**Hand-over note: receptionist for a public lobby**

The customer runs an information desk and wants a life-size, seated female android receptionist. A computer and an operator in the next room speak through her. We expect two a year.

**What she does**
- Turns her head 50° each way at 100°/s. Tilts it 25° to either side, bows it 25° forward and lifts it 40° back.
- Looks 40° up, down and aside. The operator sees what she looks at.
- Blinks, and opens her lips 15 mm when speaking.
- Looks pleased, surprised, sad or cross. Brows, cheeks and mouth corners must shift at least 8 mm.
- Keeps her hands in her lap. Nothing below the neck needs to move.

**People and safety**
- Visitors will touch her. The face must feel soft, and the head must give when pushed.
- The room's stop button takes away all driving force.
- With everything off, her head stays within 10° of upright.

**Size and place**
- She sits on her own stool, within 600 mm wide, 900 mm deep and 1,600 mm high, and weighs under 25 kg complete.
- The stool's foot ring takes a 300 N foot.
- She wears an ordinary size 36 suit, shoes and a wig.
- Dry indoor room, level floor, 15 to 30 °C, eight hours a day.

**Services at the desk**
- 24 V DC, 90 W in running.
- Clean air at 0.6 MPa on a 6 mm hose, if we want it.
- M12 connectors for power and data. Only a few thin lines may trail from her.

**Service**
- Every plug and fuse is reached while she stays seated.

Our workshop and suppliers are what any animatronics builder has: casting and laminating, machining, printing, sheet and tube work, welding, thermoforming, moulding, woodwork, plating, springs, electronics and costume.

# The design

## What the movements ask for

The hard cases lie at the ends of travel, where springs and skin pull back hardest and the drives are at their weakest. I estimate these needs, and they must be tested. The last column is what the chosen drives give at the same place.

| Axis | Range | Needed | Given |
|---|---|---|---|
| Neck bend | 15° forward, 30° back | 1.0 N m | 1.28 N m |
| Neck roll | ±30° | 0.9 N m | 1.28 N m |
| Head yaw | ±60° | 0.25 N m | 0.84 N m |
| Head pitch | ±15° | 0.3 N m | 1.67 N m |
| Jaw | 13° | 0.33 N m | 0.40 N m |
| Each skin point | 11 mm | 6 N | 10.7 N |

## Main choices

| Question | Chosen | Loses, and why |
|---|---|---|
| Face drive | Thin air muscles | Small servos about 12 mm wide: 19 in a row need 228 mm, and the half circle over the skull has 184 mm |
| Neck | Coil spring pulled by wires | Universal joint: its cross fills the middle, where tubes and leads must rise, and it needs extra springs to stand with the air off |
| Air regulators | In the torso | In the next room: 27 tubes would trail from her |
| Skin | Very soft gel | Rubber ten times stiffer: the neck cover alone would resist yaw with about 2 N m |
| Arms and legs | Bought shop-mannequin limbs | Own moulds: two sets a year never repay them |

## A neck that stands without air

The spring has 4.2 mm wire, 45 mm outside diameter and 8 working coils. Its bending rate is E·d⁴ / (32·n·D·2.3) = 206,000 × 311 / (32 × 8 × 40.8 × 2.3) ≈ 2.7 N m per radian. Clamping the wire guide to the middle coil raises that to about 2.9. The head's weight takes back about 1.6, so the neck stands. The face's forward moment of 0.13 N m leaves a lean of 0.13 / 1.3 = 0.1 rad, or 5 to 6°, before the head nods on its own springs.

Three spring-steel claws hold each end coil in its cup, and three pairs grip the guide.

Four bare wires on a 36 mm radius pull the neck's top. Each muscle gives 250 N at full length and loses 4.7 N per millimetre. At 30° it has shortened 39 mm and pulls 68 N. The neck spring's own shortening divides that by 1.62 and friction leaves 85%, so 35.5 N × 36 mm ≈ 1.28 N m.

## Turning and nodding

Yaw runs on two 25 × 37 × 7 bearings round a hollow shaft. Two opposed muscles pull a drum at 19 mm radius. Their sheaths coil round the back of the neck, clear of the jaw.

Pitch turns on two pins in 8 × 16 × 5 flanged bearings. Two springs between yoke and head frame hold the head level without air while the neck is upright. Sheath friction takes about 30% of these pulls, so pressure alone cannot set the angle. Hall sensors on yaw and pitch close both loops.

## Eyes, lids and jaw

The eyes need exact, repeatable aim, so they get two 150:1 gearmotors with encoders. One pitches a cradle that carries both balls, 62 mm apart. The other turns them together through a tie link. Both axes reach ±45°. The left ball holds the camera, so the operator sees along her gaze.

Each lid closes in 36°, by one muscle against a return spring. The jaw turns 13° about 91 mm from the lips: 2 × 91 × sin 6.5° ≈ 20.6 mm of opening.

## Sixteen points under the skin

Nylon shoes slide 11 mm on steel tracks bonded into skull and jaw. Each is bonded to a net sewn to the mesh in the skin's back, so the pull does not tear the gel. The face is 3.5 mm thick and the neck cover 1.5 mm.

With two lids and the jaw this makes 19 muscles. They lie side by side over the skull, 10° apart, under a cap that carries the wig.

## Air, heat and cables

Nineteen face muscles and eight neck muscles need 27 regulators, nine on each of three shelves. They draw 27 × 0.12 A × 24 V = 78 W all day. An 80 mm fan under the seat moves 45 m³/h at free flow, which warms the air by about 5 K. The flow through the clothed body will be less.

The four regulators that bend the neck pass 20 l/min, the others 6 l/min. Nineteen 2 mm tubes and five leads form a bundle 11.8 mm across, which rises through the spring and a 12.4 mm bush in the yaw shaft.

One hose and two cables enter through the seat. The stop circuit drops the dump valve and the 5 V supply: the motors stop, and the regulators see no command and empty the muscles.

## Pieces and how they are made

At two a year nothing justifies a production tool.

| Pieces | Material | Process and what it asks |
|---|---|---|
| Stool legs, feet, ring, top | Mild steel S235 | Sawn, rolled or laser-cut; welded, then chromed |
| Stool seat | Plywood | Routed and varnished |
| Post, seat plate, muscle plate, neck deck | Mild steel S235 | Sawn or laser-cut, deck folded; welded and painted |
| Backing plates in the arms | Mild steel S235 | Laser-cut and painted |
| Shelves, head frame, board panel, eye links | Aluminium 5052-H32 | Laser-cut; shelves and frame folded; close holes made after folding |
| Neck plates, drum, yoke, eye post and cradle, cranks, spring pegs, limb dowels | Aluminium 6061-T6 | Turned or milled; bearing seats in line |
| Yaw shaft, pitch pins | Stainless steel 303 | Turned; journals in one chucking |
| Springs, claws | Spring steel | Coiled; laser-cut flat |
| Spring guides, sheath stops | Brass | Sawn from tube; turned |
| Wire guide, shaft bush | Acetal | Turned; rounded bush mouths |
| Skin anchors, tracks | PA6; stainless steel 304 | Sawn and turned; laser-cut |
| Eyeballs; lens and iris | ABS; acrylic | Turned; acrylic polished |
| Skull, jaw, lids, cap, fairlead, torso with its hatch, hips, hands | PETG | Filament-printed, each on a flat face or supports |
| Face skin, neck cover | Rubber, a soft urethane gel | Poured cold in printed moulds |
| Control board; badge | FR4; acrylic | Four-layer board; laser-cut |

Muscles, air parts, motors, bearings, sensors, camera, loudspeaker, fan, limbs, wig and clothes are bought.

## Building and opening her

1. Weld and plate the stool. Add seat, fan and hips.
2. Build the welded frame with its neck muscles and bolt it to the seat.
3. Pot the regulators' leads into their sockets. Plumb each shelf on the bench and lower it in at the waist. Hang the control board and add the legs.
4. Build the spring column aside, then fit drum, yoke, head frame and eyes.
5. Add jaw, skull, face muscles and skin. Close the torso, then add arms, clothes and wig.
6. In the lobby, bolt the stool to the floor.

The control board faces a four-screw chest hatch under the jacket. For the face wires, the wig and the scalp cap come off.

## Check against the brief

- **Head, neck and gaze angles:** met by travel. Yaw 60°, tilt 30°, 30° forward and 45° back with neck and head together, gaze 45°. The neck's torque margin at full bend is 1.3 over an estimated need, so reaching the ends is to be tested.
- **100°/s head turn:** to be tested. A full muscle stroke takes about 80 ml of air, 0.8 s at 6 l/min, for 120° of yaw.
- **Lips 15 mm:** met by the jaw's travel, 20.6 mm; how far the soft lips follow it is to be tested. The jaw's torque margin is only 1.2 over an estimated need, and is to be tested.
- **Blinking:** met by the lids' 36°; their speed is to be tested.
- **Operator's view and voice:** met by the eye camera and a 50 mm loudspeaker in the chest; loudness is to be tested.
- **Hands in her lap:** met: the fixed wrists lie 745 mm up, over the thighs.
- **Skin 8 mm:** met at the sliding points, 11 mm. These stand off the mouth's corners, so how far the corners shift, and whether each expression reads, is to be tested.
- **Soft face, yielding head:** met in principle by gel and spring; the push force is to be tested.
- **Stop button:** met by the circuit; venting time is to be tested.
- **Within 10° with everything off:** not shown. With the muscles empty the neck leans 5 to 6° by estimate, and on its pitch springs the head nods on by 0.5 / (1.2 − 0.5) ≈ 0.7 of that. As this loads the neck further, the whole is about 13° without the neck cover's help. Stiffer pitch springs must be worked out, with the cover counted in. Whether the regulators also empty the muscles when their own power fails is to be tested.
- **Size:** met, about 475 × 785 × 1,448 mm.
- **Under 25 kg:** not sure yet: 23.1 kg by estimate leaves only 1.9 kg. The pieces must be weighed before release, and the printed shells thinned if the sum passes 25 kg.
- **300 N on the foot ring:** met by the ring on its four legs; the legs' 2 mm wall at their welds is to be tested. A foot midway between two legs bends the ring most: 300 N × 183 mm × 0.3 / 167 mm³ ≈ 99 MPa, against 235 MPa yield.
- **90 W running:** open. About 87 W by estimate leaves 3 W, to be measured. With both eye motors stalled it reaches 3.8 A × 24 V = 91 W, a miss: the control board must limit their current.
- **Connections:** met: one 6 mm air hose and two M12 plugs.
- **Size 36 clothes:** not shown for the skirt. The hips are about 810 mm round under its waistband, and a size 36 is cut for a waist of about 680 mm: the hips must be slimmed there, or the skirt let out. The suit is slit and closed with hook tape so that it goes on.
- **Plugs and fuses reached while seated:** met for those on the control board, by the hatch, and for the M12 plugs, from under the seat. Plugs at the lower regulators would be reached only with the shelves out. So every regulator has its lead potted in, and its only plug is the one on the board; a broken lead then costs a regulator.
- **Eight hours a day at 15 to 30 °C:** to be tested, above all the skin at the mouth's corners and the heat in the clothed torso.

A trade-off I accept: changing a regulator in the bottom row means taking the shelves out.

## A stool that is bolted down

Visitors will lean on her. On loose feet she would tip at about 12° by estimate, for they stand on a circle of only 195 mm radius. So each leg ends on a plate for two M8 anchors in the lobby's floor. That costs the customer eight holes, to which he has yet to agree; unbolted, she must not be leant on.

An adult who leans on her shoulders with 300 N, 1.15 m up, asks 300 × 1.15 = 345 N m of the feet. Over 390 mm one leg then pulls up with 345 / 0.39 ≈ 885 N, or about 440 N for each anchor. The four straight legs, 20 mm tube with a 2 mm wall, point at her chin, so a push near that height hardly bends them. The post in her back is worst off at its lowest shelf holes: 300 N × 520 mm / 820 mm³ ≈ 190 MPa, against 235 MPa yield. The holes' edges see about twice that, so the post's fatigue under repeated leaning must be worked out, and its wall thickened if need be. The 300 N is my estimate; the lean, and the anchors' hold in the lobby's floor, are to be tested.

design.py (build123d, millimetres) builds the pieces and their assembly, and ends with product, the parts list, where each made piece names the folder of its shop programs. Its other words: bodies: what moves as one, the first standing still; joins: how the copies of a body hold; joints: a tree, each at 0 in the pose drawn; loops: pins that close a linkage; couples: gears, screws, belts and cables; springs: their two ends; cables: drawn only; order: each copy with the way it comes from, and how far; show: about six seconds of the product at work; slings: cloth or cord fast to two bodies; bends: pressed aside as the other moves; in_place: wound, tied or threaded where it sits; yearly: how many are made in a year; spec: the ratings, loads, sizes and flows of such a product; drives: what moves each axis. Part 1 of 5:

FILE: design.py
"""A seated android receptionist: a face robot with air muscles on a passive mannequin and its stool."""
import functools
from bisect import bisect
from itertools import accumulate
from math import atan2, copysign, cos, degrees, exp, hypot, pi, radians, sin, sqrt, tan

from build123d import *

# The robot faces -y, its left is +x, and the neck's axis is x = y = 0. The sculpted shells are drawn where they sit.

# ---------------------------------------------------------------- Sizes of the outside
SEAT_Z, WAIST_Z, EYE_Z, MOUTH_Z, CROWN_Z = 575, 795, 1335, 1277, 1448
EYE_X, EYE_Y, EYE_R = 31, -66, 14
SHELL, CLOTH, SKIN, COVER_T, BONE = 3, 1.2, 3.5, 1.5, 2.4  # walls of mannequin, suit, face, neck cover and skull
EASE, WAISTBAND = 1.7, 2.8  # from the jacket's face to the mannequin, and the room for the skirt under it
NECK_R = 52
PART_Y = -10  # the face skin ends and the skull parts here

# Face: height, half width, front, fullness
FACE = [(1231, 9, -46, 2), (1232, 19, -70, 1.9), (1235, 28, -80, 1.8), (1240, 37, -85, 1.8), (1247, 45, -87, 1.85), (1258, 53, -88, 1.95), (1270, 59, -89, 2.05),
        (1285, 63.5, -89, 2.2), (1300, 66.5, -88, 2.4), (1318, 68, -86, 2.6), (1335, 68.5, -85, 2.7), (1355, 69, -87, 2.7), (1375, 68, -86, 2.55), (1395, 62, -78, 2.4),
        (1412, 51, -65, 2.25), (1425, 35, -47, 2.1), (1432, 18, -29, 2), (1434, 8, -19, 2)]
# Nose: height, how far it stands out, half width
NOSE = [(1286, 0, 9), (1291, 1.5, 9), (1295, 6.5, 9), (1299, 14, 10), (1304, 17, 11), (1312, 14, 10.5), (1324, 7.5, 9.5), (1338, 2, 9.5), (1356, 0, 12)]
# Swellings and hollows, left and right alike: x, z, half width, half height, how far out
FLESH = [(37, 1304, 18, 17, 3.5), (20, 1337, 10, 11, -4.5), (36, 1340, 16, 9, -1), (0, 1278, 24, 15, 1.5), (0, 1246, 16, 9, 2)]
FEATURES = [(12.5, 1299.5, 5, 5, 6), (7, 1295, 3.2, 2, -3), (23, 1277, 4, 4, -1.4), (0, 1262, 14, 4, -1.5), (0, 1287, 2.5, 4, -0.8), (31, 1326, 11, 3, 0.6)]
LIPS = [(1281, 18, 3.2, 3.8), (1272, 17, 4.2, 4.6)]  # height, half width, half height, how far out
LID_SKIN_R, SOCKET_R = 17.4, 16.2
EYE_SLIT = [(-13, -1.6), (-8, 3.2), (0, 5.4), (8, 4.2), (14, 0.6), (8, -3.8), (0, -5), (-7, -4.2)]  # from the eye's centre, outward and up
MOUTH_W, MOUTH_GAP, MOUTH_CORNER = 43, 1.2, (1.5, 8)  # the slit widens to round corners: their radius, and over what length
MESH_T, MESH_ROWS, MESH_COLUMNS = 0.5, slice(4, -8), slice(2, -2)  # the mesh in the skin's back, and how much of the face it covers

# Wig, outside and inside: height, half width, front, back
HAIR = [(CROWN_Z, 2, 2, 6), (1445, 22, -26, 34), (1435, 43, -52, 58), (1419, 62, -73, 79), (1398, 78, -87, 94), (1375, 88, -94, 102), (1352, 92, -94, 105),
        (1312, 93, -90, 103), (1262, 88, -84, 96), (1228, 82, -76, 89), (1203, 77, -66, 82)]
HAIR_SWAY = 0.42  # it is brushed fuller on the right
SCALP = [(1437, 1.5, 2.5, 5.5), (1435, 20, -28, 34), (1428, 36, -47, 54), (1414, 52, -66, 71), (1396, 63, -79, 83), (1375, 69.5, -87.5, 90), (1352, 71, -89.5, 91),
         (1312, 71, -86, 90), (1262, 70, -76, 86), (1228, 72, -70, 82), (1204, 72, -63, 79)]
FRINGE = [(0, 1372), (7, 1364), (14, 1366), (22, 1361), (32, 1359), (42, 1353), (50, 1343)]  # bearing from the front, height of the tips
HAIR_EDGE = [(1200, 74), (1250, 73), (1295, 68), (1325, 58), (1342, 50), (CROWN_Z, 50)]  # height, bearing at which the long hair begins
HAIR_TIPS_Z = 1210

# Jacket, hem to neckline: half width and its height, front and its height, back and its height, fullness
TRUNK = [(171, 684, -165, 710, 134, 670, 2.5), (160, 725, -147, 741, 122, 725, 2.5), (141, WAIST_Z, -136, WAIST_Z, 103, WAIST_Z, 2.4), (128, 850, -133, 850, 92, 850, 2.35),
         (124, 895, -134, 895, 88, 895, 2.4), (127, 955, -139, 955, 90, 955, 2.65), (133, 1015, -143, 1015, 94, 1015, 2.9), (146, 1070, -133, 1065, 96, 1070, 2.8),
         (163, 1118, -113, 1106, 93, 1120, 2.5), (168, 1153, -96, 1129, 86, 1156, 2.2), (122, 1175, -80, 1144, 75, 1182, 2.05), (62, 1196, -67, 1153, 62, 1203, 2)]
BUST = (70, 1012, 46, 50, 11)  # as FLESH
FRONT_EDGE = [(700, -46), (712, -24), (735, -6), (765, 8), (800, 16), (840, 19), (1200, 19)]  # height, how far each front reaches past the middle
BUTTON_D, BUTTON_TOP, BUTTON_PITCH = 23, 1134, 97
BADGE_W, BADGE_H, BADGE_T, BADGE_X, BADGE_Z, BADGE_TAB = 48, 22, 2, 92, 1077, (7, 6)
SEAM, DART, SKIRT_SEAMS = 0.6, [(118, 1012), (75, 1035)], (47, 56, 77, 86)  # seams and top stitching are V grooves so deep; the skirt's run down these of its ribs
POCKET = [[(101, 903), (78, 896)], [(124, 846), (89, 846)], [(112, 806), (102, 797)]]  # x and z of the flap's seam and of its free edge
# Collar, from the left point to the nape: its fold and its outer edge
COLLAR = [((17, -73, 1163), (100, -98, 1146)), ((34, -56, 1183), (102, -72, 1167)), ((52, -33, 1201), (101, -38, 1182)), ((61, -2, 1211), (97, 0, 1190)),
          ((54, 31, 1215), (85, 43, 1192)), ((32, 54, 1217), (51, 74, 1187)), ((0, 62, 1218), (0, 84, 1184))]
# Limbs: centre, half width, half depth, tilt forward from straight down, turn inward
SLEEVE = [(157, -7, 1158, 8, 12, 0, 0), (158, -7, 1153, 24, 36, 0, 0), (162, -7, 1136, 36, 53, 0, 0), (172, -8, 1085, 44, 59, 0, 0), (182, -10, 1005, 46, 56, 1, 0),
          (186, -15, 930, 48, 54, 8, 5), (187, -32, 878, 49, 55, 28, 15), (174, -84, 836, 48, 50, 50, 22), (147, -152, 790, 47, 43, 56, 24), (104, -228, 733, 50, 33, 64, 24)]
ARM = [(160, -7, 1146, 25, 35, 0, 0), (162, -7, 1132, 31, 42, 0, 0), (172, -8, 1085, 37, 48, 0, 0), (182, -10, 1005, 36, 43, 1, 0),
       (186, -15, 930, 33, 38, 8, 5), (186, -32, 878, 34, 37, 28, 15), (172, -84, 837, 35, 35, 50, 22), (141, -150, 792, 29, 27, 56, 24), (98, -213, 745, 26, 19, 64, 24)]
ARM_SWAY = -13  # both wrists lie a little to the right
SLEEVE_FOLDS = [(268, 25, 9, 4), (298, -20, 9, 5), (328, 18, 9, 4), (365, -24, 11, 2.5), (420, 22, 12, 2.5), (190, 30, 14, 1.5)]  # distance from the shoulder, slant, half width, depth
# The left hand from its wrist: across (the thumb at -x), along, up. The palm as a limb; each finger's joints, with their radius
PALM = [(0, 0, 0, 25, 18, 90, 0), (0, -18, 2, 28, 16, 90, 0), (0, -45, 4, 36, 14, 90, 0), (1, -72, 4, 39, 12, 90, 0), (1, -86, 3, 36, 9, 90, 0), (1, -91, 2, 29, 4, 90, 0)]
FINGERS = [[(-23, -60, 5, 8.4), (-25, -86, 5.5, 9), (-28, -118, 5, 7.9), (-30, -138, 3, 7), (-31, -152, 0, 6)],
           [(-7, -60, 7, 8), (-7, -89, 7, 8.8), (-8, -124, 6, 8), (-9, -146, 3, 7.1), (-10, -161, 0, 6.1)],
           [(11, -60, 6, 8), (12, -86, 5.5, 8.5), (12, -118, 3, 7.6), (11, -138, 0, 6.7), (10, -152, -3, 5.8)],
           [(27, -56, 3, 7), (30, -80, 2, 7.8), (32, -104, -1, 6.9), (32, -119, -4, 6.1), (31, -130, -7, 5.4)],
           [(-10, -18, -1, 11), (-28, -45, -2, 12.5), (-42, -74, -3, 9.5), (-48, -96, -3, 8.2), (-51, -112, -4, 6.6)]]
HAND_TILT, HAND_TURN = 68, 21
THIGH = [(72, -126, 637, 67, 58, 90, 0), (64, -230, 628, 61, 56, 90, 0), (56, -330, 615, 52, 52, 88, 0), (52, -385, 607, 48, 49, 70, 0), (51, -419, 594, 47, 52, 45, 0)]
SHINS = {1: [(53, -431, 566, 47, 47, 20, 0), (57, -421, 528, 47, 47, 3, 0), (64, -392, 455, 48, 55, 0, 0), (65, -370, 370, 44, 49, 0, 0), (62, -352, 290, 36, 38, 0, -6), (60, -337, 205, 27, 29, 0, -22)],
         -1: [(48, -432, 566, 45, 47, 20, 0), (44, -428, 528, 45, 47, 3, 0), (35, -420, 455, 48, 54, 0, 0), (22, -424, 370, 47, 50, 0, 0), (8, -430, 290, 38, 39, 0, 0), (-4, -434, 205, 27, 29, 0, 0)]}
# The left foot under the shin's end, arched for a pump
FOOT = [(0, 0, 205, 27, 29, 0, 0), (0, 3.5, 175, 25, 27, 0, 0), (0, 6, 145, 26, 30, 4, 0), (0, 8, 112, 28, 43, 18, 0), (0, -8, 84, 31, 47, 38, 0), (0, -45, 52, 35, 30, 58, 0),
        (0, -82, 22, 38, 18, 76, 0), (-2, -120, 14.5, 32, 12, 90, 0), (-5, -148, 13, 18, 8, 90, 0), (-6, -155, 13, 7, 4, 90, 0)]
# Hips, as TRUNK
HIPS = [(134, SEAT_Z, -170, SEAT_Z, 104, SEAT_Z, 3), (145, 605, -190, 605, 118, 605, 3), (147, 640, -192, 640, 120, 640, 3), (145, 680, -160, 680, 116, 680, 2.75),
        (143, 712, -139, 712, 112, 712, 2.5), (141, 750, -133, 750, 106, 750, 2.42), (135.5, WAIST_Z, -130.5, WAIST_Z, 97.5, WAIST_Z, 2.4)]
ANKLE_SEAM_Z = 226  # round the left leg
LAP_Y = -126  # the thighs butt on the hips here
# Skirt below its waist, ring by ring, from the middle of the front round the left to the middle of the back
SKIRT = [[(0, -146, 712), (45, -145, 712), (82, -135, 712), (110, -115, 712), (130, -90, 712), (143, -58, 712), (149, -12, 712), (137, 52, 712), (86, 105, 712), (0, 117, 712)],
         [(0, -205, 691), (45, -205, 694), (86, -198, 693), (122, -176, 686), (144, -138, 678), (154, -85, 674), (156, -20, 674), (143, 57, 676), (90, 112, 678), (0, 122, 678)],
         [(0, -320, 675), (46, -320, 678), (88, -308, 674), (128, -270, 660), (156, -204, 644), (168, -118, 636), (166, -30, 636), (149, 62, 638), (92, 118, 640), (0, 128, 640)],
         [(0, -428, 656), (52, -428, 658), (92, -402, 650), (130, -336, 624), (162, -244, 604), (180, -138, 594), (178, -40, 594), (157, 64, 596), (96, 126, 598), (0, 140, 598)],
         [(0, -477, 624), (55, -477, 624), (99, -444, 610), (126, -370, 572), (160, -272, 545), (188, -162, 540), (192, -55, 538), (171, 58, 543), (105, 135, 548), (0, 153, 550)]]
HEM = {1: [(0, -486, 590), (58, -485, 590), (102, -452, 570), (120, -390, 496), (170, -295, 505), (226, -185, 488), (212, -70, 478), (188, 45, 482), (115, 142, 492), (0, 163, 495)],
       -1: [(0, -486, 590), (56, -485, 588), (97, -452, 560), (106, -388, 505), (128, -290, 432), (178, -175, 456), (216, -50, 460), (186, 50, 480), (115, 142, 492), (0, 163, 495)]}
SKIRT_FOLDS, SKIRT_FOLD_DEPTH = 17, 7


# ---------------------------------------------------------------- Sculpting: rows give rings of points, and rings are lofted
def curve(keys, rows):
    """A function that gives the row at any key, on smooth curves that never overshoot the rows."""
    rates = [[(v - u) / (q - p) for u, v in zip(a, b)] for a, b, p, q in zip(rows, rows[1:], keys, keys[1:])]
    slopes = [rates[0], *([2 * p * q / (p + q) if p * q > 0 else 0 for p, q in zip(a, b)] for a, b in zip(rates, rates[1:])), rates[-1]]

    def row(key):
        key = min(max(key, keys[0]), keys[-1])
        k = min(bisect(keys, key), len(keys) - 1) - 1
        h = keys[k + 1] - keys[k]
        t = (key - keys[k]) / h
        return [(1 + 2 * t) * (1 - t) ** 2 * a + t * (1 - t) ** 2 * h * p + t * t * (3 - 2 * t) * b + t * t * (t - 1) * h * q for a, b, p, q in zip(rows[k], rows[k + 1], slopes[k], slopes[k + 1])]
    return row


def table(rows):
    """Rows looked up by their first column."""
    return curve([r[0] for r in rows], [r[1:] for r in rows])


def run(rows, sizes):
    """The distance to each row, measured in its first few sizes."""
    return [0, *accumulate(hypot(*(v - u for u, v in zip(a[:sizes], b[:sizes]))) for a, b in zip(rows, rows[1:]))]


def steps(start, end, count):
    return [start + (end - start) * k / (count - 1) for k in range(count)]


def even(rows, count, sizes=5):
    keys = run(rows, sizes)
    return list(map(curve(keys, rows), steps(0, keys[-1], count)))


def oval(bearing, n):
    """Across and forward on a unit outline of fullness n; the bearing, in degrees, runs from the front to the left."""
    s, c = sin(radians(bearing)), cos(radians(bearing))
    r = (abs(s) ** n + abs(c) ** n) ** (-1 / n)
    return r * s, r * c


def swell(x, z, spots):
    return sum(out * exp(-((x - side * cx) / w) ** 2 - ((z - cz) / h) ** 2) for cx, cz, w, h, out in spots for side in ((1, -1) if cx else (1,)))


def inset(grid, depth, closed=False):
    """The same net of points, moved square to itself; rings run from the front to the left, and follow each other upward."""
    def normal(i, j):
        ring = grid[i]
        a, b = (ring[j - 1], ring[(j + 1) % len(ring)]) if closed else (ring[max(j - 1, 0)], ring[min(j + 1, len(ring) - 1)])
        return (b - a).cross(grid[min(i + 1, len(grid) - 1)][j] - grid[max(i - 1, 0)][j]).normalized()
    return [[p - normal(i, j) * depth for j, p in enumerate(ring)] for i, ring in enumerate(grid)]


def spline(points, ways=None, pace=1):
    return Edge.make_spline(points, ways, parameters=[pace * k for k in range(len(points))], scale=False)


def hoop(ring):
    """A closed section through the points, in two halves. They meet smoothly but run at different paces, which keeps a loft from twisting."""
    count, half = len(ring), len(ring) // 2
    way = lambda k: (8 * (ring[(k + 1) % count] - ring[k - 1]) - ring[(k + 2) % count] + ring[k - 2]) / 12
    return Wire([spline((ring + ring)[k:k + half + 1], [way(k) / pace, way((k + half) % count) / pace], pace) for k, pace in ((0, 1), (half, 2))])


def lump(grid, closed=True):
    """A solid through rings of which the first and the last are flat. Open rings are shut by a straight line."""
    return Solid.make_loft([hoop(r) if closed else Wire([spline(r), Edge.make_line(r[-1], r[0])]) for r in grid])


def wall(outer, inner, closed=False):
    """A thin solid between two nets of points."""
    skins = [Shell.make_loft([hoop(r) if closed else Wire([spline(r)]) for r in grid]) for grid in (outer, inner)]
    free = [[e for e in s.edges() if sum(e in f.edges() for f in s.faces()) == 1] for s in skins]
    rims = [Face.make_surface_from_curves(a, min(free[1], key=lambda b: (b.center() - a.center()).length)) for a in free[0]]
    return Solid(Shell([*skins[0].faces(), *skins[1].faces(), *rims])).fix()


def across(row, side=1):
    """The plane of a limb's row; its z runs down the limb."""
    x, y, z, _, _, tilt, turn = row
    turned = Rot(0, 0, -side * turn) * Rot(-tilt, 0, 0) * Rot(180, 0, 0)
    return Plane(Pos(side * x, y, z) * turned)


def limb(rows, side=1, less=0, around=16, folds=None):
    """Rings round a limb, its far end first."""
    grid = []
    for row, far in zip(rows, run(rows, 3)):
        plane, ring = across(row, side), []
        for bearing in steps(90, 450, around + 1)[:-1]:
            u, v = oval(bearing, 2.15)
            deep = less + (folds(far, side * u, v) if folds else 0)
            ring.append(plane.from_local_coords((u * (row[3] - deep), v * (row[4] - deep), 0)))
        grid.append(ring)
    return grid[::-1]


# ---------------------------------------------------------------- The forms of head, trunk and limbs
face_row, nose_row = table(FACE), table(NOSE)


def face_point(row, bearing, deep=0):
    """On the skin, or so deep under it, where lips, nostrils and lids have faded."""
    z, half, front, n = row
    u, v = oval(bearing, n)
    x, y = half * u, PART_Y + (front - PART_Y) * v
    high, wide = nose_row(z - 0.6 * deep if z < 1304 else z)
    out = swell(x, z, FLESH) + high * exp(-(abs(x) / wide) ** 2.1) * (1 if not deep else 0.8 if deep <= SKIN else 0.3)
    if deep:
        return Vector(x, y - out * min(1, 2 * v), z)
    out += swell(x, z, FEATURES) + sum(far * exp(-(x / w) ** 4 - ((z - cz - (MOUTH_Z - cz) * min(0.7, (x / 28) ** 2)) / h) ** 2) for cz, w, h, far in LIPS)
    out += 1.1 * exp(-((abs(x) - 33) / 19) ** 6 - ((z - EYE_Z - 21 + (abs(x) - 35) ** 2 / 70) / 2.4) ** 2)  # eyebrows
    y -= out * min(1, 2 * v)
    off = ((abs(x) - EYE_X) ** 2 + (z - EYE_Z) ** 2) / LID_SKIN_R ** 2
    lid = EYE_Y - LID_SKIN_R * (1 - off / 2 - off ** 2 / 8)
    return Vector(x, min(y, lid) - max(0, 2 - abs(y - lid)) ** 2 / 8, z)


def skull_rows(deep):
    """The rows of the face, drawn in by so much."""
    rows = []
    for below, (z, half, front, n), above in zip(FACE, FACE[1:], FACE[2:]):
        side, fore = ((above[i] - below[i]) / (above[0] - below[0]) for i in (1, 2))
        rows.append((z + deep * side / hypot(1, side), half - deep / hypot(1, side), front + deep * max(1 / hypot(1, fore), 0.55), n))
    return [(FACE[0][0] + deep, 8, FACE[0][2], 2), *rows, (FACE[-1][0] - deep, 7, PART_Y - 8, 2)]


def face_grid(deep=0):
    """The front of the head from chin to crown; with deep, the surface that lies so far under the skin."""
    rows = skull_rows(deep) if deep else FACE
    keys = [0, *accumulate(hypot(b[0] - a[0], b[1] - a[1], 0.6 * (b[2] - a[2])) * (1 if 1255 < a[0] < 1354 else 0.45) for a, b in zip(rows, rows[1:]))]
    columns = [90 * (0.55 * t + 0.45 * t ** 5) for t in steps(-1, 1, 41 if deep else 75)]
    return [[face_point(row, b, deep) for b in columns] for row in map(curve(keys, rows), steps(0, keys[-1], 46 if deep else 100))]


def on_skull(x, z):
    """The point of the skull's face that is seen there from the front."""
    half, front, n = table(skull_rows(SKIN))(z)
    u = abs(x) / half
    return face_point((z, half, front, n), copysign(degrees(atan2(u, (1 - u ** n) ** (1 / n))), x), SKIN)


def off_face(p):
    """How far a point of the wig's cap must move out to lie on the face skin."""
    if p.Y >= PART_Y or p.Z >= FACE[-1][0]:
        return Vector()
    half, front, n = face_row(p.Z)
    within = (abs(p.X / half) ** n + ((p.Y - PART_Y) / (front - PART_Y)) ** n) ** (1 / n)
    brow = 0.034 * exp(-((p.Z - 1362) / 18) ** 2 - ((abs(p.X) - 36) / 22) ** 2)
    return Vector(p.X, p.Y - PART_Y, 0) * max(0, (1 + brow) / within - 1)


def hair_grids(bearings, tips):
    """Outside and inside of a lock of strands. bearings(k, z) and tips(k) give strand k's bearing and where it ends; k runs from 0 to 1."""
    keys, grids = run(HAIR, 3), ([], [])
    far_at, rows = curve([-r[0] for r in HAIR], [[k] for k in keys]), [curve(keys, t) for t in (HAIR, SCALP)]
    strands, count = (49, 14) if tips(0.5) > EYE_Z else (97, 26)
    mean = sum(far_at(-tips(k))[0] for k in steps(0, 1, strands)) / strands
    for t in steps(1, 0, count):
        for grid in grids:
            grid.append([])
        for k in steps(0, 1, strands):
            far = t * mean + t ** 3 * (far_at(-tips(k))[0] - mean)
            bearing = bearings(k, rows[0](far)[0])
            pair = []
            for z, half, front, back in (row(far) for row in rows):
                u, v = oval(bearing, 2.35)
                pair.append(Vector(half * u, (front + back) / 2 - (back - front) / 2 * v, z))
            pair = [p + off_face(pair[1]) for p in pair]
            fore = min(abs((bearing + 180) % 360 - 180), 180)
            edge = table(HAIR_EDGE)(pair[0].Z)[0]
            low = min(1, max(0, (1395 - pair[0].Z) / 50))
            full = 1 - low * 0.72 * exp(-(max(0, fore - edge) / 13) ** 1.5) * min(1, fore / 50) ** 3  # it lies close at the temples and cheeks
            strand = min(1, far / 110) ** 2 * (0.55 * sin(k * (strands - 1) * pi / 2) + 0.35 * sin(k * (strands - 1) * 0.61))
            thick = (pair[0] - pair[1]) * (1 - HAIR_SWAY * pair[0].X / HAIR[7][1])
            grids[0][-1].append(pair[1] + thick * full * (1 - 0.45 * t ** 8) + thick.normalized() * strand * min(1, thick.length / 8))
            grids[1][-1].append(pair[1])
    return grids


trunk_keys = [0, *accumulate(hypot(b[0] - a[0], b[1] - a[1]) for a, b in zip(TRUNK, TRUNK[1:]))]
trunk_row = curve(trunk_keys, TRUNK)


def trunk_point(row, bearing):
    half, z_side, front, z_front, back, z_back, n = row
    u, v = oval(bearing, n)
    x, z = half * u, z_side + ((z_front if v > 0 else z_back) - z_side) * cos(radians(bearing)) ** 2
    return Vector(x, (front + back) / 2 - (back - front) / 2 * v - swell(x, z, [BUST]) * max(v, 0), z)


def bearing_at(row, x):
    u = abs(x) / row[0]
    return copysign(degrees(atan2(u, (1 - u ** row[6]) ** (1 / row[6]))), x)


def on_jacket(x, z):
    """The plane that touches the jacket's front there."""
    def point(x, z):
        low, high = 0, trunk_keys[-1]
        for _ in range(30):
            row = trunk_row((low + high) / 2)
            p = trunk_point(row, bearing_at(row, copysign(min(abs(x), row[0]), x)))
            low, high = ((low + high) / 2, high) if p.Z < z else (low, (low + high) / 2)
        return p
    sideways = point(x + 1, z) - point(x - 1, z)
    return Plane(origin=point(x, z), x_dir=sideways, z_dir=sideways.cross(point(x, z + 1) - point(x, z - 1)))


def jacket_grid(side):
    """Half the jacket, from the edge of its front to the seam down the back. The right front laps over the left."""
    grid, stand, reach = [], [], table(FRONT_EDGE)
    for t in steps(0, 1, 50):
        row = trunk_row(trunk_keys[-1] * (t - 0.11 * sin(pi * t) * (1 - t) ** 2))
        bearings = steps(-bearing_at(row, reach(row[3])[0]), 180, 37)[::side]
        grid.append([trunk_point(row, side * b) for b in bearings])
        lap = lambda b: (CLOTH + 0.2) * exp(-(max(0, b - 20) / 25) ** 2) * (side < 0)
        drape = lambda b: 1.6 * (1 + sin(radians(11 * b) + row[1] / 45)) * exp(-((row[1] - 880) / 70) ** 2 - ((b - 125) / 35) ** 2)
        stand.append([lap(b) + drape(b) for b in bearings])
    return [[p + (p - q) * far for p, q, far in zip(*rings)] for rings in zip(grid, inset(grid, 1), stand)]


def trunk_grid(deep):
    """Closed rings from the waist to the neckline, so deep under the jacket's face."""
    keys = steps(trunk_keys[2], trunk_keys[-1], 40)
    face = [[trunk_point(trunk_row(key), b) for b in steps(0, 360, 49)[:-1]] for key in keys]
    grid = [[p + (q - p) * (deep + bool(deep) * WAISTBAND * exp(-((p.Z - WAIST_Z) / 50) ** 2)) for p, q in zip(*rings)] for rings in zip(face, inset(face, 1, True))]
    return [[Vector(p.X, p.Y, WAIST_Z) for p in grid[0]], *grid[1:]]


@functools.cache
def trunk_form(deep):
    """The same as a solid, shut off at the neck."""
    grid = trunk_grid(deep)
    return lump(grid + [[Vector(p.X * (1 - t / 3), p.Y * (1 - t / 3), p.Z + (1215 - p.Z) * t) for p in grid[-1]] for t in (0.25, 0.5, 0.75, 1)])


def swayed(rows, side):
    """The rows of an arm or sleeve, swayed from the elbow on."""
    return [(x + side * ARM_SWAY * min(1, max(0, (-y - 30) / 183)) ** 2, y, *rest) for x, y, *rest in rows]


def sleeve_grid(side, less=0):
    def folds(far, u, v):
        return sum(deep * exp(-((far - at - slant * u) / w) ** 2) for at, slant, w, deep in SLEEVE_FOLDS) * (0.62 + 0.38 * v)
    return limb(swayed(even(SLEEVE, 84), side), side, less, 20, folds)


def skirt_grid():
    def ring(left, right):
        half = [Vector(p) for p in left[:-1]] + [Vector(-x, y, z) for x, y, z in right[:0:-1]]
        whole = Edge.make_spline(half, periodic=True, parameters=list(range(len(half) + 1)))
        return [Vector(whole.geom_adaptor().Value(t % len(half))) for t in steps(5, 5 + len(half), 93)[:-1]]
    hips = curve([r[1] for r in HIPS], HIPS)
    waist = []
    for z in (WAIST_Z - 2, 750):
        half, _, front, _, back, _, n = hips(z)
        waist.append([tuple(trunk_point((half + 2, z, front - 2, z, back + 2, z, n), b)) for b in (0, 18, 34, 48, 61, 74, 91, 119, 148, 180)])
    rings = [ring(r, r) for r in (*waist, *SKIRT)] + [ring(HEM[1], HEM[-1])]
    keys = [0, *accumulate(sum((q - p).length for p, q in zip(a, b)) / len(a) for a, b in zip(rings, rings[1:]))]
    ribs = [curve(keys, [tuple(p) for p in rib]) for rib in zip(*rings)]
    grid = [[Vector(rib(key)) for rib in ribs] for key in steps(keys[-1], 0, 34)]
    hang = lambda p, j: min(1, max(0, (630 - p.Z) / 140)) ** 1.3 * SKIRT_FOLD_DEPTH * (0.7 + sin(2 * pi * SKIRT_FOLDS * j / len(ribs) + p.Z / 90)) * min(1, max(0, (p.Y + 440) / 60))
    return [[p + (p - q) * hang(p, j) for j, (p, q) in enumerate(zip(a, b))] for a, b in zip(grid, inset(grid, 1, True))]


def collar_grid():
    """It stands up from the neckline, folds, and lies down on the shoulders."""
    half = [(*fold, *edge) for fold, edge in COLLAR]
    ribs = []
    for row in even(half + [(-a, b, c, -d, e, f) for a, b, c, d, e, f in half[-2::-1]], 41, 6):
        fold, edge = Vector(row[:3]), Vector(row[3:])
        out = Vector(fold.X, fold.Y, 0).normalized()
        root = trunk_point(TRUNK[-1], degrees(atan2(fold.X / TRUNK[-1][0], -fold.Y / 65))) - out * 0.8
        path = [edge, (edge + fold) / 2 + Vector(0, 0, 1) + out, fold + out * 5 - Vector(0, 0, 2), fold + out * 1.5, fold - out * 1.8 - Vector(0, 0, 3), Vector(root.X, root.Y, root.Z + 1.2)]
        rib = curve([0, 3, 6, 8, 10, 13], [tuple(p) for p in path])
        ribs.append([Vector(rib(k)) for k in range(14)])
    return ribs[::-1]


def pocket_grid(side):
    grid = []
    for x0, z0, x1, z1 in even([(*a, *b) for a, b in POCKET[::-1]], 9, 4):
        grid.append([on_jacket(side * (x0 + (x1 - x0) * t), z0 + (z1 - z0) * t).from_local_coords((0, 0, CLOTH + 1 + 4.5 * t ** 0.6)) for t in steps(0, 1, 5)][::-side])
    return grid


def wrist(side):
    """Where a hand sits: its palm runs along -y from the origin."""
    x, y, z = swayed(ARM, side)[-1][:3]
    return Pos(side * x, y, z) * Rot(0, 0, -side * HAND_TURN) * Rot(90 - HAND_TILT, 0, 0)


def finger_grid(joints, side):
    rows = even(joints, 12, 3)
    way = (Vector(rows[-1][:3]) - Vector(rows[-2][:3])).normalized()
    tip = [(*(Vector(rows[-1][:3]) + way * rows[-1][3] * sin(a)), rows[-1][3] * cos(a)) for a in (0.45, 0.9, 1.3)]
    rows = even(rows + tip, 26, 4)
    ways = [Vector(b[:3]) - Vector(a[:3]) for a, b in zip(rows[:1] + rows, rows[1:] + rows[-1:])]
    return limb([(x, y, z, r, r * 0.95, degrees(atan2(hypot(w.X, w.Y), -w.Z)), degrees(atan2(-w.X, -w.Y))) for (x, y, z, r), w in zip(rows, ways)], side, 0, 8)


def ankle(side):
    x, y, *_, turn = SHINS[side][-1]
    return Pos(side * x, y, 0) * Rot(0, 0, -side * turn)


def fringe_grids():
    tips = table(FRINGE)
    ragged = lambda k: 4.5 * sin(k * 24 * pi + 1) + 2.5 * sin(k * 47) + 17 * exp(-((k - 0.42) / 0.03) ** 2)
    return hair_grids(lambda k, z: (2 * k - 1) * FRINGE[-1][0], lambda k: tips(abs(2 * k - 1) * FRINGE[-1][0])[0] + ragged(k) * min(1, 12 * k * (1 - k)))


def long_hair_grids():
    edge = table(HAIR_EDGE)
    return hair_grids(lambda k, z: edge(z)[0] + k * (360 - 2 * edge(z)[0]), lambda k: HAIR_TIPS_Z + 2.5 * sin(k * 48 * pi + 1) + 1.5 * sin(k * 83) + 9 * exp(-(min(k, 1 - k) / 0.02) ** 2))


# ---------------------------------------------------------------- Sizes of the stool
STOOL_Y, STOOL_TURN = -15, 20  # its axis; the bearing of its first leg
LEG_D, LEG_WALL, LEG_FOOT_R, LEG_TOP_R = 20, 2, 195, 110
STOOL_FOOT, STOOL_FOOT_T, ANCHOR_HOLES_APART, FOOT_DRAIN = (84, 36), 4.76, 56, 10  # two M8 anchors hold each foot to the floor
RING_D, RING_WALL, RING_Z = 14, 1.5, 196
STOOL_TOP_D, STOOL_TOP_T, SEAT_D, SEAT_T = 280, 3.04, 290, 15
STOOL_TOP_Z = SEAT_Z - SEAT_T - STOOL_TOP_T
LEG_LEAN = atan2(LEG_FOOT_R - LEG_TOP_R, STOOL_TOP_Z - STOOL_FOOT_T)
RING_R = LEG_FOOT_R - (RING_Z - STOOL_FOOT_T) * tan(LEG_LEAN) + (LEG_D + RING_D) / 2 / cos(LEG_LEAN)  # it sits round the legs

# ---------------------------------------------------------------- Sizes of the frame and what it carries
SEAT_BOLTS = [(x, STOOL_Y + y) for x in (-75, 75) for y in (-75, 75)]  # four M8 on a 150 square
INLETS = [(-98, -15), (-98, 15), (98, -25)]  # 24 V and stop loop, data, air
INLET_D, PLUG_WAY_D, UNION_LEN = 12, 40, 18  # room for the fingers round each plug
SOCKET_MOUNT, SOCKET_HEX, SOCKET_COUPLING = (16, 1.5, 9), (20, 4), 12  # IEC 61076-2 M12 plug, front mounting: M16 x 1.5 into the plate, a collar, then M12 x 1 for the cable's nut
BLOWER, BLOWER_T, BLOWER_WAY, BLOWER_PITCH, BLOWER_PILOT = 80, 15, 76, 71.5, 2.5  # an 80 mm fan under the seat carries the regulators' 80 W out by the armholes and the collar
BLOWER_SCREWS = [(x * BLOWER_PITCH / 2, STOOL_Y + y * BLOWER_PITCH / 2) for x in (-1, 1) for y in (-1, 1)]
SEAT_WAYS = [*((x, y, PLUG_WAY_D) for x, y in INLETS), (0, STOOL_Y, BLOWER_WAY)]
HIP_FLOOR, SEAT_PLATE_T, PLATE_T, SHEET_T = 6, 9.53, 4.76, 2.28
FLOOR_Z = SEAT_Z + HIP_FLOOR + SEAT_PLATE_T
POST, POST_WALL, POST_Y = 25, 2, 63
POST_FRONT, POST_BACK = POST_Y - POST / 2, POST_Y + POST / 2
SHELF_ZS, SHELF_W, SHELF_FRONT, SHELF_BOLT_ZS, KEY_WAY_D = (612, 704, 796), 164, -30, (16, 36), 9.5
REGULATOR, HIGH_FLOW = (15, 50, 82), (18, 60, 85)  # across, deep, high; both have two M3 holes 19 apart and 4 mm push-in ports
# The neck's regulators along the top shelf: those that bend the spring are high-flow ones, each beside narrow ones
NECK_CHANNELS = {"right": HIGH_FLOW, "turn left": REGULATOR, "forward": HIGH_FLOW, "lift": REGULATOR, "back": HIGH_FLOW, "nod": REGULATOR, "turn right": REGULATOR, "left": HIGH_FLOW}
REGULATOR_XS, REGULATOR_Y, REGULATOR_HOLES, OUT_Z, SUPPLY_Z, SOCKET_Z = [17 * k for k in range(-4, 5)], -13, 19, 6, 13.7, 73
MANIFOLD, MANIFOLD_Y, MANIFOLD_HOLES, HOSE_D, PORT_DEPTH = (160, 14, 20), 35, 148, 6, 15
VALVE, VALVE_AT, VALVE_HOLES = (22, 34, 62), (96, 12), 42
BOARD, BOARD_T, BOARD_HOLES, BOARD_Z, STANDOFF = (120, 130), 1.6, (110, 120), 977, 8
PANEL_T, PANEL_SCREWS, PANEL_LAP = 3.04, [(-18, 1052), (18, 1052)], (1030, 1060)  # x and z; the panel lies on the deck's front between these heights
REGULATOR_PLUGS = [(38 - 10 * k, 31 + 11 * row) for row in range(len(SHELF_ZS)) for k in range(len(REGULATOR_XS))]
BOARD_PLUGS = {"power": (52, -43), "data": (53, -20), "valve": (-53, -45), "speaker": (53, -1), "camera": (53, 12), "yaw motor": (-53, 0), "pitch motor": (-53, -21), "fan": (-20, -58),
               "yaw sensor": (-53, 14), "pitch sensor": (-53, 24), **{f"regulator {k + 1}": at for k, at in enumerate(REGULATOR_PLUGS)}}  # on the board, seen on its parts
HATCH, HATCH_Z, HATCH_Y, HATCH_GAP, HATCH_FLOOR = (136, 170, 10), 979, -120, 0.4, 3  # in the chest, under the jacket: wide, high, corner; the lugs' faces lie at HATCH_Y
HATCH_SCREWS = [(x, HATCH_Z + up * (HATCH[1] / 2 - 8)) for up in (-1, 1) for x in (-40, 40)]
MUSCLE_PLATE_Z, DECK_Z, DECK_R, DECK_BEND_R = 899, 1133, 61, 6
SHOULDER_X, SHOULDER_Y, SHOULDER_W, SHOULDER_ZS = 137, -8, 50, (1092, 1112)
SHOULDER_SCREWS, SHOULDER_Z = [(SHOULDER_Y + y, z) for z in SHOULDER_ZS for y in (-10, 10)], sum(SHOULDER_ZS) / 2
SHOULDER_WALL, BACKING_D, BACKING_T = 8, 40, 3.04
SPEAKER_Y, SPEAKER_Z, SPEAKER, SPEAKER_HOLES, SPEAKER_MAGNET = -74, 1088, 50, 42, 28
TORSO_PART_Y, TORSO_SCREWS, BACK_SCREW_ZS, NECK_HOLE_R = -8, [(115, 835), (113, 985)], (940, 1090), 61
COLLARBONE_Z, NAPE_Z = 1191, 1194  # the halves end blunt at the neck
DOWEL_HOLE, DOWEL_BORE, DOWEL_LEN, HIP_DOWEL_ZS, BULKHEAD, GLUE_GAP = 20.5, 16, 30, (28, -28), 10, 0.2
DOWEL_D, DOWEL_LEAD = DOWEL_HOLE - GLUE_GAP, 1
ARM_ROWS, LEG_ROWS, FOOT_ROWS = 60, 90, 30

# ---------------------------------------------------------------- Sizes of the neck
# With the guide clamped on it the spring gives 2.9 N m a radian, against 1.6 of the head's weight: with the air off the neck stands, leaning 5 degrees forward. Lengthwise it gives 6.4 N a millimetre.
SPRING_OD, SPRING_WIRE, SPRING_COILS, SPRING_LEN, SPRING_FREE, SPRING_Z, SPRING_RATE = 45, 4.2, 8, 82, 88, 1140, 6.4
SPRING_TURN = 30  # the bearing at which its wire begins
BEND_Z, TOP_Z = SPRING_Z + SPRING_LEN / 2, SPRING_Z + SPRING_LEN
BASE_D, BASE_T, BASE_BORE, BASE_PCD, BASE_TURN = 94, 6, 21, 80, 18  # four M5 on an 80 circle
CUP_D, CUP_DEPTH, CUP_FLARE = 64, 8, (0.6, 1.5)
CUP_BORE = SPRING_OD + 1.2  # a coiled spring strays by 0.8 (EN 15800)
CLAW_R, CLAW_TOE, CLAW_HEEL, CLAW_W, CLAW_T, CLAW_NIP, DRIVER_WAY = 26.5, 8, 5, 8, 1.52, 0.25, 5  # to a claw's screw, and from there; the wire stands proud of the claw's seat by the nip
END_CLAWS, GUIDE_CLAWS = (150, 270, 390), (-135, -15, 105)  # degrees along the wire, from each end and from its middle
WIRE_R, WIRE_D, SHEATH_D, STOP_HOLE, GUIDE_HOLE, BALL_SEAT = 36, 1, 2.5, 1.6, 3.2, 2.5
SHEATH_SEAT, SHEATH_CAP = (SHEATH_D + 0.1, 6), (3.4, 6)  # across and deep: a sheath's socket in metal, and that for its brass cap in plastic. Each end is bonded in with epoxy
NECK_WIRES = [(0, -WIRE_R), (0, WIRE_R), (WIRE_R, 0), (-WIRE_R, 0)]
DRUM_R = 19  # to the middle of the wire
YAW_WIRES, PITCH_STOP_X = [(-32, -27), (32, -27)], 13.5
PITCH_WIRES = [(PITCH_STOP_X, 0), (-PITCH_STOP_X, 0)]
DECK_WAY, GROMMET_WALL, GROMMET_LIP = 17, 1.5, 1.5
NECK_MUSCLES = dict(zip(("forward", "back", "left", "right", "turn left", "turn right", "nod", "lift"), NECK_WIRES + YAW_WIRES + PITCH_WIRES))  # each stands plumb under its hole in the deck
MUSCLE_Z, MUSCLE_LEN, MUSCLE_D, MUSCLE_STUD = MUSCLE_PLATE_Z + PLATE_T + 6.5, 190, 12, 20  # wing nut and lock nut set each muscle 3 mm up or down
MUSCLE_SHORT = 20  # it is rigged so far short of its length
MUSCLE_TURNS = {"left": 30, "right": -30}  # their air nipples point past the muscles before them
WIRE_STOP, STOP_ROOF = (3, 5), 2.5  # the sleeve that is crimped on a wire inside its muscle's end, across and long; the metal over it
GUIDE_D, GUIDE_T, GUIDE_HUB_D, GUIDE_HUB_LEN = 80, 3, CUP_D, 13
TOP_D, TOP_T, TOP_EDGE, HOUSING_D, HOUSING_STEP = 80, 5, 1, 44, 7  # the neck cover slides over its bevelled rim
YAW_BEARING, PITCH_BEARING = (25, 37, 7), (8, 16, 5)  # 6805; F688 with a flange of 18 x 1.1
YAW_FITS, PITCH_FITS = (0.01, 0.02), (0.005, 0.01)  # how tight they sit on the shaft, k5, and in the seat, N6
BEARING_Z = TOP_Z + HOUSING_STEP
DRUM_Z, DRUM_H, DRUM_D, DRUM_GROOVES, DRUM_SCREW_Z, YOKE_PCD = BEARING_Z + 2 * YAW_BEARING[2], 14, 40, (4, 7), 11, 31
YOKE_Z, YOKE, YOKE_Y, YOKE_T, EAR_T, EAR_W, EAR_TOP = DRUM_Z + DRUM_H, (48, 64, 10), -4, 6, 6, 24, 13  # the ears' tops stop the head frame at 17 degrees each way
SHAFT_BORE, SHAFT_WAY, SHAFT_WEB, SHAFT_COLLAR, SHAFT_STOP_Y = 21, 14, 8, (28.5, 2), 8.8
BUSH_BORE, BUSH_FLANGE, BUSH_TIGHT, BUSH_FLARE = 12.4, (15.8, 1.5), 0.08, (6, 25)  # it stands out of the web at both ends, and opens there over this radius and angle
THROAT_R, TRUMPET_R, TRUMPET_ANGLE = 9.65, 15, 31  # the pitch wires leave the shaft over a radius of 15 of their diameters
FAIRLEAD_PCD, FAIRLEAD_LUG, GUARD_R, GUARD_GAP, GUARD_TOP = 59, (9, 3), 26, 0.4, 10.5
TANGENT, SOCKET_OUT, HELIX_R = -26, 20, 45  # the bearing at which the left yaw wire meets the drum, how far before that its sheath ends, and the sheaths' way round the neck
PITCH_Z, PITCH_WIRE_Y, PITCH_ARM = 1283, 26, 17.7  # the last is the wires' mean lever
NECK_SPAN, ROLL, YAW, NOD, GAZE = (-30, 15), 30, 60, 15, 45
# Two springs of 1.2 N a millimetre between yoke and head frame keep the head level with the air off: they give 1.2 N m a radian against 0.5 of its weight, and the front one is longer by the face's 0.13 N m.
POISE_OD, POISE_WIRE, POISE_COILS, POISE_FREE, POISE_AT = 12, 1.2, 14, {"Front": 46, "Rear": 41}, [(-10, -21), (-10, 21)]
PEG_STEM, PEG_FLANGE_T, PEG_NOSE = (4, 2), 1, (9.2, 4)
POISE_Z = YOKE_Z + YOKE_T + PEG_FLANGE_T
SENSOR, SENSOR_HOLES, YAW_SENSOR_Y = (29, 9, 2.6), 24, -30  # Hall angle sensors read head yaw and head pitch
RING_MAGNET, PITCH_MAGNET, MAGNET_SUNK = (50, 42, 3.5), (6, 2.5), 1  # both are magnetised across their diameter
COVER_FOOT_R, COVER_TOP_Z, COVER_SLOPE, COVER_NAPE_Z = 59, 1261, 23, 1270

# ---------------------------------------------------------------- Sizes of the head's inside
FRAME_Z, CHEEK_X, CHEEK_SPAN, CHEEK_LOW = 1299, 27.5, (-62, 13), 1270  # underside of its floor; inside of its cheeks
NOSE_TAB_Y, NOSE_SCREW_Z, NAPE_TAB_Y, NAPE_SCREWS, BUNDLE_HOLE = -77, 1289, 62, [(-10, 1313), (10, 1313)], 20
PIN_SHOULDER_D, PIN_FLANGE_D, PIN_FLANGE_T, PIN_SCREW_Y, JAW_X, JAW_T = 10, 23, 2.5, 8.5, 35.5, 5.6
JAW_SPLIT, JAW_BACK, JAW_RAKE, JAW_TAIL, JAW_OPEN = [(0, MOUTH_Z - 1), (19.5, MOUTH_Z - 1), (25.5, 1269), (80, 1269)], (-64, 1237), 24, (-38.3, 26), 13
THROAT_ROOM = TOP_D / 2 + SKIN + COVER_T + 2.5  # wide open at a full nod, the jaw stays so far from the neck's axis
JAW_SPRING_COILS, JAW_SPRING_LEN, JAW_SPRING_FREE, JAW_GUIDE_LEN = 20, 19, 24.5, 12  # the tail swings evenly about the pivot's height, and so keeps its lever
RETURN_OD, RETURN_WIRE, RETURN_COILS, RETURN_LEN, RETURN_FREE = 4, 0.4, 26, 34, 46
MANDREL_D, MANDREL_WALL, MANDREL_LEN, MANDREL_OUT = 2.5, 0.5, 30, 1.8  # a tube in each return spring keeps it from buckling; its end stands out of the frame into a sheath stop
FACE_SHEATH_D, FACE_WIRE_D, FACE_STOP_HOLE, STOP_D, STOP_LEN, STOP_SOCKET = 1.6, 0.6, 1, 4.5, 6, 3
RIM_SCREWS, RIM_BOSS, INSERT, FORK = [(60, 1335), (-60, 1335)], (9, 9), (4, 4), (3, -66, 1326)  # the fork: thickness of a prong, how far back and how high it reaches
LID_R, LID_T, LID_EDGE, LID_SPAN, LID_SHUT, LID_LEVER = 14.5, 1, 17, 82, 36, (12.5, 7.5)
CRADLE_T, CRADLE_BAR, TONGUE_W, LUG_X, EYE_POST_T = 5, (16.5, 23.5), 6, (3.2, 7.1), 6
EYE_POST_Y, POST_PIN_YS = -63.75, (-69, -58.5)
AXLE_D, AXLE_LEN = 2, 30  # the cradle and both lids turn on it
EYE_LEVER, EYE_BACK, LENS_D, LENS_Y, CAMERA_D, CAMERA_Y, PUPIL_D = 9.5, 12.5, 13, 11, 7, 4.6, 4
POCKET_R, POCKET_ANGLE, POCKET_FLOORS, POCKET_STEP = 3.6, 47, (-2.7, -4.9), 6.7  # in the eyeball, for the cradle's tongue and, behind the step, the tie link
PIVOT, PIVOT_HEAD = (4, 6), (7, 3, 2)  # the shoulder screws of jaw and eyes
YAW_MOTOR_Y, MOTOR, MOTOR_HOLES, MOTOR_POCKET = 32, (12, 10, 24), 9, 2  # behind the eyes' axis; N20 with a 3 mm D shaft
LINK_T, LINK_W, LINK_Z, CRANK_T, CRANK_HUB_R = 1.9, 5, -4.6, 4.5, 4.5
ROD_X, PITCH_LEVER, PITCH_MOTOR = 38, 20, (-52, 1288)
ROD_LEN = hypot(PITCH_MOTOR[0] - EYE_Y, PITCH_MOTOR[1] - EYE_Z)
DOME_R, DOME_Y, DOME_Z, BRAID_R, BRAID_D, BRAID_ARC, BRAID_FAN, DOME_WINDOW = 56, 24, 1366, 58.7, 4.4, 54, 10, 50
WAIST_D, WAIST_ARCS, CLAMP_YS, CLAMP_TOP = 2.6, (49, 52), (-6.5, -2.5), 3.2  # a face muscle's rear ferrule is necked; its front one clamps the wire
NAPE = [(1256, 54.5, 55), (1276, 55, 57), (1298, 56, 68), (1325, 56, 77), (DOME_Z, DOME_R, DOME_Y + DOME_R)]  # height, half width, back
TOOTH, TOOTH_Y, TOOTH_R = (7, 3), 16.5, 62.5  # the front comb's round teeth stand 7.2 apart, for a braid that swells to 5.6
CAP, CAP_T, CAP_HEM, CAP_FLOOR = (69.5, 68, 65.5), 1.3, (1346, 1322), 2.5  # the scalp cap: radius at its front and at DOME_Y, depth behind that; height of its edge, front and back
CAP_SCREWS = [((DOME_R + 1, 8, 1352), (1, 0, 0)), ((-DOME_R - 1, 8, 1352), (-1, 0, 0)), ((0, DOME_Y + DOME_R, 1331), (0, 1, 0))]  # on the skull, and the way out
SKIN_TRAVEL, NET_T = 11, 0.3  # the last is the patch of thread net between anchor and skin
ANCHOR_D, ANCHOR_NECK, ANCHOR_ZS = 8, 3, (-NET_T, -1.85, -3.25, -4.5)  # under the skin: head, web, foot and end
ANCHOR_EYE, ANCHOR_BALL = 0.8, (1.3, 2)  # the wire's hole, and the seat of its ball
ANCHOR_EYE_Z = (ANCHOR_ZS[1] + ANCHOR_ZS[2]) / 2
TRACK_W, TRACK_T, TRACK_PLAY, PAD_W, PAD_Z = 12, 1.21, 0.3, 15, -4.8
TRACK_END, TRACK_Z = SKIN_TRAVEL + ANCHOR_D / 2 + TRACK_PLAY, ANCHOR_EYE_Z - TRACK_T / 2
FACE_BEND_R, LUG, LUG_ARC = 8, (6, 5, -7, 3.8), (10, 60)  # the lug at a track's end: long, wide, how far down, its bevel; its socket curves inward between these angles
# Points of the skin on the left or in the middle: x, z, the way of the pull from straight up toward the side, what it slides on, its muscle's place in the fan.
# Those on skull and jaw stand well off the mouth's corner, which leaves free skin there to stretch.
SKIN_POINTS = {"nose": (0, 1340, 0, "head", 0), "inner brow": (12, 1368, 0, "head", 1), "frown": (35, 1358, -94, "head", 2), "outer brow": (47, 1359, 0, "head", 3),
               "cheek": (42, 1302, 28, "head", 5), "smile": (18, 1287, 50, "head", 6), "stretch": (36, 1280, 80, "head", 7), "sulk": (16, 1260, 125, "jaw", 8), "chin": (0, 1249, 0, "jaw", 9)}
FAN, LID_MUSCLE, JAW_MUSCLE = range(-9, 10), 4, -9
CLEAR = {1.6: 1.8, 2: 2.4, 2.5: 2.9, 3: 3.4, 4: 4.5, 5: 5.5, 8: 9}
PITCH = {1.6: 0.35, 2: 0.4, 2.5: 0.45, 3: 0.5, 4: 0.7, 5: 0.8, 8: 1.25, SOCKET_MOUNT[0]: SOCKET_MOUNT[1]}
RUNNING = 0.03  # a reamer's oversize for what turns on a dowel
BOTTOM, TOP = (Align.CENTER, Align.CENTER, Align.MIN), (Align.CENTER, Align.CENTER, Align.MAX)


# ---------------------------------------------------------------- Features that many pieces share
def facing(at, way):
    """A place whose z points that way."""
    return Plane(at, z_dir=way).location


def peg(d, start, end):
    start, end = Vector(start), Vector(end)
    return Solid.make_cylinder(d / 2, (end - start).length, Plane(start, z_dir=end - start))


def slab(x0, x1, y0, y1, z0, z1):
    return Solid.make_box(abs(x1 - x0), abs(y1 - y0), abs(z1 - z0), Plane((min(x0, x1), min(y0, y1), min(z0, z1))))


def polar(r, count, start=0):
    return [(r * cos(radians(start + 360 * k / count)), r * sin(radians(start + 360 * k / count))) for k in range(count)]


def outline(corners):
    """A face through corners (x, y) or (x, y, radius)."""
    with BuildSketch(mode=Mode.PRIVATE) as sketch:
        Polygon(*[c[:2] for c in corners], align=None)
        for r in sorted({c[2] for c in corners if len(c) > 2}):
            fillet([v for v in sketch.vertices() if any(len(c) > 2 and c[2] == r and hypot(v.X - c[0], v.Y - c[1]) < 1e-6 for c in corners)], r)
    face = sketch.sketch.face()
    return face if face.normal_at().Z > 0 else -face


def both_sides(half):
    """The corners of the side x > 0, then their mirror images."""
    return half + [(-c[0], *c[1:]) for c in half[::-1] if c[0]]

def turned(profile):
    """A solid of revolution about z from corners (r, z); a third number is the radius of the arc that ends there."""
    edges = []
    for a, b in zip(profile, profile[1:] + profile[:1]):
        p, q = Vector(a[0], 0, a[1]), Vector(b[0], 0, b[1])
        if len(b) > 2:
            sag = copysign(abs(b[2]) - sqrt(b[2] ** 2 - (q - p).length ** 2 / 4), b[2])
            edges.append(Edge.make_three_point_arc(p, (p + q) / 2 + Vector((q - p).Z, 0, -(q - p).X).normalized() * sag, q))
        else:
            edges.append(Edge.make_line(p, q))
    return Solid.revolve(Face(Wire(edges)), 360, Axis.Z)


def folded(floor, flanges, t, r):
    """Bent sheet, its floor on z = 0. A flange: where its bend begins, the turn from +y of the way it leaves, 1 up or -1 down, its leg from the end of the bend."""
    with BuildPart(mode=Mode.PRIVATE) as sheet:
        extrude(floor, t, (0, 0, 1))
        for at, turn, way, leg in flanges:
            root, place, axis_z = leg.bounding_box(), Pos(*at) * Rot(0, 0, turn), t + r if way > 0 else -r
            strip = Face(Wire.make_polygon([(root.min.X, 0, 0), (root.max.X, 0, 0), (root.max.X, 0, t), (root.min.X, 0, t)]))
            add(place * Solid.revolve(strip, 90, Axis((0, 0, axis_z), (way, 0, 0))))
            add(place * Solid.extrude(Plane((0, r, axis_z), (1, 0, 0), (0, -way, 0)) * leg, (0, t, 0)))
    return sheet.part


def drilled(holes):
    """The room of holes (mouth, way in, diameter, depth), or with a fifth number the depth of a thread of that diameter in a blind core hole."""
    rooms = []
    for at, way, d, depth, *thread in holes:
        core = d - PITCH[d] if thread and thread[0] < depth else d
        step = [(core / 2, thread[0]), (d / 2, thread[0])] if core < d else []
        rooms.append(facing(at, way) * turned([(0, 0), (0, depth), (core / 2, depth), *step, (d / 2, 0)]))
    return rooms


DOWN, UP, FRONT, BACK = (0, 0, -1), (0, 0, 1), (0, -1, 0), (0, 1, 0)


# ---------------------------------------------------------------- Suit, wig and shoes (bought)
@functools.cache
def sleeve_form(side, less):
    return lump(sleeve_grid(side, less))


def groove(points, under):
    """A V along points of the cloth's face, toward the points under them. It runs out a little at both ends."""
    sections = []
    for k, (p, q) in enumerate(zip(points, under)):
        way, deep = (points[min(k + 1, len(points) - 1)] - points[max(k - 1, 0)]).normalized(), (q - p).normalized()
        p, aside = p + way * ((k == len(points) - 1) - (k == 0)), way.cross(deep).normalized() * 1.3
        sections.append([p + deep * SEAM, p - deep * SEAM + aside, p - deep * SEAM - aside])
    rails = [spline(list(rail)) for rail in zip(*sections)]
    flanks = [Face.make_surface_from_curves(a, b) for a, b in zip(rails, rails[1:] + rails[:1])]
    return Solid(Shell([*flanks, *(Face(Wire.make_polygon(sections[k])) for k in (0, -1))])).fix()


def seam(grid, pick, closed=False):
    """pick(grid) gives the seam's points."""
    return groove(pick(grid), pick(inset(grid, 1, closed)))


def hem(row):
    """Picks points close together round one ring."""
    return lambda grid: hoop(grid[row]).positions(steps(0.007, 0.993, 3 * len(grid[row])))


def button_places():
    """Evenly spaced down the middle, on the right front."""
    return [on_jacket(0, BUTTON_TOP - k * BUTTON_PITCH).offset(CLOTH + 0.2).location for k in range(4)]


def make_jacket_half(side):
    grid = jacket_grid(side)
    padded = lambda p: CLOTH + (EASE + 0.15 - CLOTH) * exp(-((abs(p.X) - 110) / 35) ** 4 - ((p.Z - 1170) / 35) ** 4)  # it hangs on its shoulder pads
    with BuildPart() as half:
        add(wall(grid, [[p + (q - p) * padded(p) for p, q in zip(*rings)] for rings in zip(grid, inset(grid, 1))]))
        add(sleeve_form(side, CLOTH), mode=Mode.SUBTRACT)  # armhole
        (x0, z0), (x1, z1) = DART
        dart = [on_jacket(side * (x0 + (x1 - x0) * t), z0 + (z1 - z0) * t).offset(0.25 * (side < 0)) for t in steps(0, 1, 7)]
        add(groove([p.origin for p in dart], [p.origin - p.z_dir for p in dart]), mode=Mode.SUBTRACT)
        if side < 0:
            add(seam(grid, lambda rings: [(ring[-1] + ring[-2]) / 2 for ring in rings]), mode=Mode.SUBTRACT)  # along the front's edge
            with Locations(*button_places()), Locations((-13, 0)):
                Box(20, 1.6, 5, mode=Mode.SUBTRACT)  # buttonholes
    return half.part


def make_sleeve(side):
    with BuildPart() as sleeve:
        add(wall(sleeve_grid(side), sleeve_grid(side, CLOTH), True))
        add(trunk_form(0), mode=Mode.SUBTRACT)  # the seam at the armhole
        add(seam(sleeve_grid(side), hem(2), True), mode=Mode.SUBTRACT)  # the cuff's hem
    return sleeve.part


def make_cloth(grid, closed=False, seams=()):
    """Collar, pocket flap or skirt."""
    with BuildPart() as cloth:
        add(wall(grid, inset(grid, CLOTH, closed), closed))
        for pick in seams:
            add(seam(grid, pick, closed), mode=Mode.SUBTRACT)
    return cloth.part


def make_skirt():
    """Its panels' seams run from the waist to the hem's stitching."""
    down = lambda rib: lambda rings: [ring[rib] for ring in rings[1:]]
    return make_cloth(skirt_grid(), True, [hem(1), *map(down, SKIRT_SEAMS)])


def make_collar():
    return make_cloth(collar_grid(), seams=[lambda ribs: [rib[1] for rib in ribs]])


def make_button():
    r = BUTTON_D / 2
    with BuildPart() as button:
        add(turned([(0, 0), (r - 2, 0), (r, 2, 2), (r - 3.6, 3.4, 2.1), (r - 4.6, 2.2), (0, 2.2)]))
        with PolarLocations(2.6, 4, 45):
            Hole(0.9)
    return button.part


def make_badge():
    with BuildPart() as badge:
        with BuildSketch():
            RectangleRounded(BADGE_W, BADGE_H, 2)
            with Locations((0, BADGE_H / 2)):
                RectangleRounded(BADGE_TAB[0], 2 * BADGE_TAB[1], 2)  # for its clip
        extrude(amount=BADGE_T)
    return badge.part


def make_hair(grids):
    with BuildPart() as hair:
        add(wall(*grids))
    return hair.part


def make_lashes(side):
    """A strip along the upper edge of the eye's opening."""
    rim = Edge.make_spline([(u, 0, v) for u, v in EYE_SLIT[:5]])
    roots = [(Vector(side * p.X, -sqrt(LID_SKIN_R ** 2 - p.length ** 2) - 0.1, p.Z + 0.3), t) for p, t in ((rim @ t, t) for t in steps(0.06, 0.98, 11))][::side]
    grid = [[Vector(side * EYE_X, EYE_Y, EYE_Z) + p + Vector(side * 1.5 * t * s, -3.2 * s ** 0.7, 2 * s * s) * (0.45 + t * (1.9 - 1.5 * t)) for p, t in roots] for s in steps(0, 1, 4)]
    with BuildPart() as lashes:
        add(wall(grid, [[p + Vector(0, -0.3, -1.3 + 0.3 * k) for p in ring] for k, ring in enumerate(grid)]))
    return lashes.part


def make_shoe(side):
    """A plain pump"""
    rows = even(FOOT, FOOT_ROWS)
    last = [(*rows[-1][:1], rows[-1][1] - 2.5, *rows[-1][2:3], 2, 1, 90, 0)]
    with BuildPart() as shoe:
        add(lump(limb(rows[6:-1] + last, side, -2.3)))
        with BuildSketch(Plane((0, 26, 0.2))):
            Ellipse(8, 9)
        with BuildSketch(Plane((0, 24, 40))):
            Ellipse(10, 11)
        with BuildSketch(Plane((0, 22, 80))):
            Ellipse(19, 18)
        loft()
        add(lump(limb(rows[4:], side, -0.5)), mode=Mode.SUBTRACT)
        extrude(Plane.YZ * outline([(70, 122), (-30, 62), (-66, 31, 12), (-100, 44), (-100, 200), (70, 200)]), 60, both=True, mode=Mode.SUBTRACT)
    return shoe.part


# ---------------------------------------------------------------- Mannequin. Arms and legs are a seated shop mannequin's, bought and drilled by hand. Hips, torso and hands are printed, not laid up in glass fibre
def hips_form(less):
    rows = [(half - less, z, front + less, z, back - less, z, n) for half, z, front, _, back, _, n in even(HIPS, 18, 2)]
    grid = [[trunk_point(row, b) for b in steps(0, 360, 33)[:-1]] for row in rows]
    return lump(grid + [[p + Vector(0, 0, 8) for p in grid[-1]]] * bool(less))
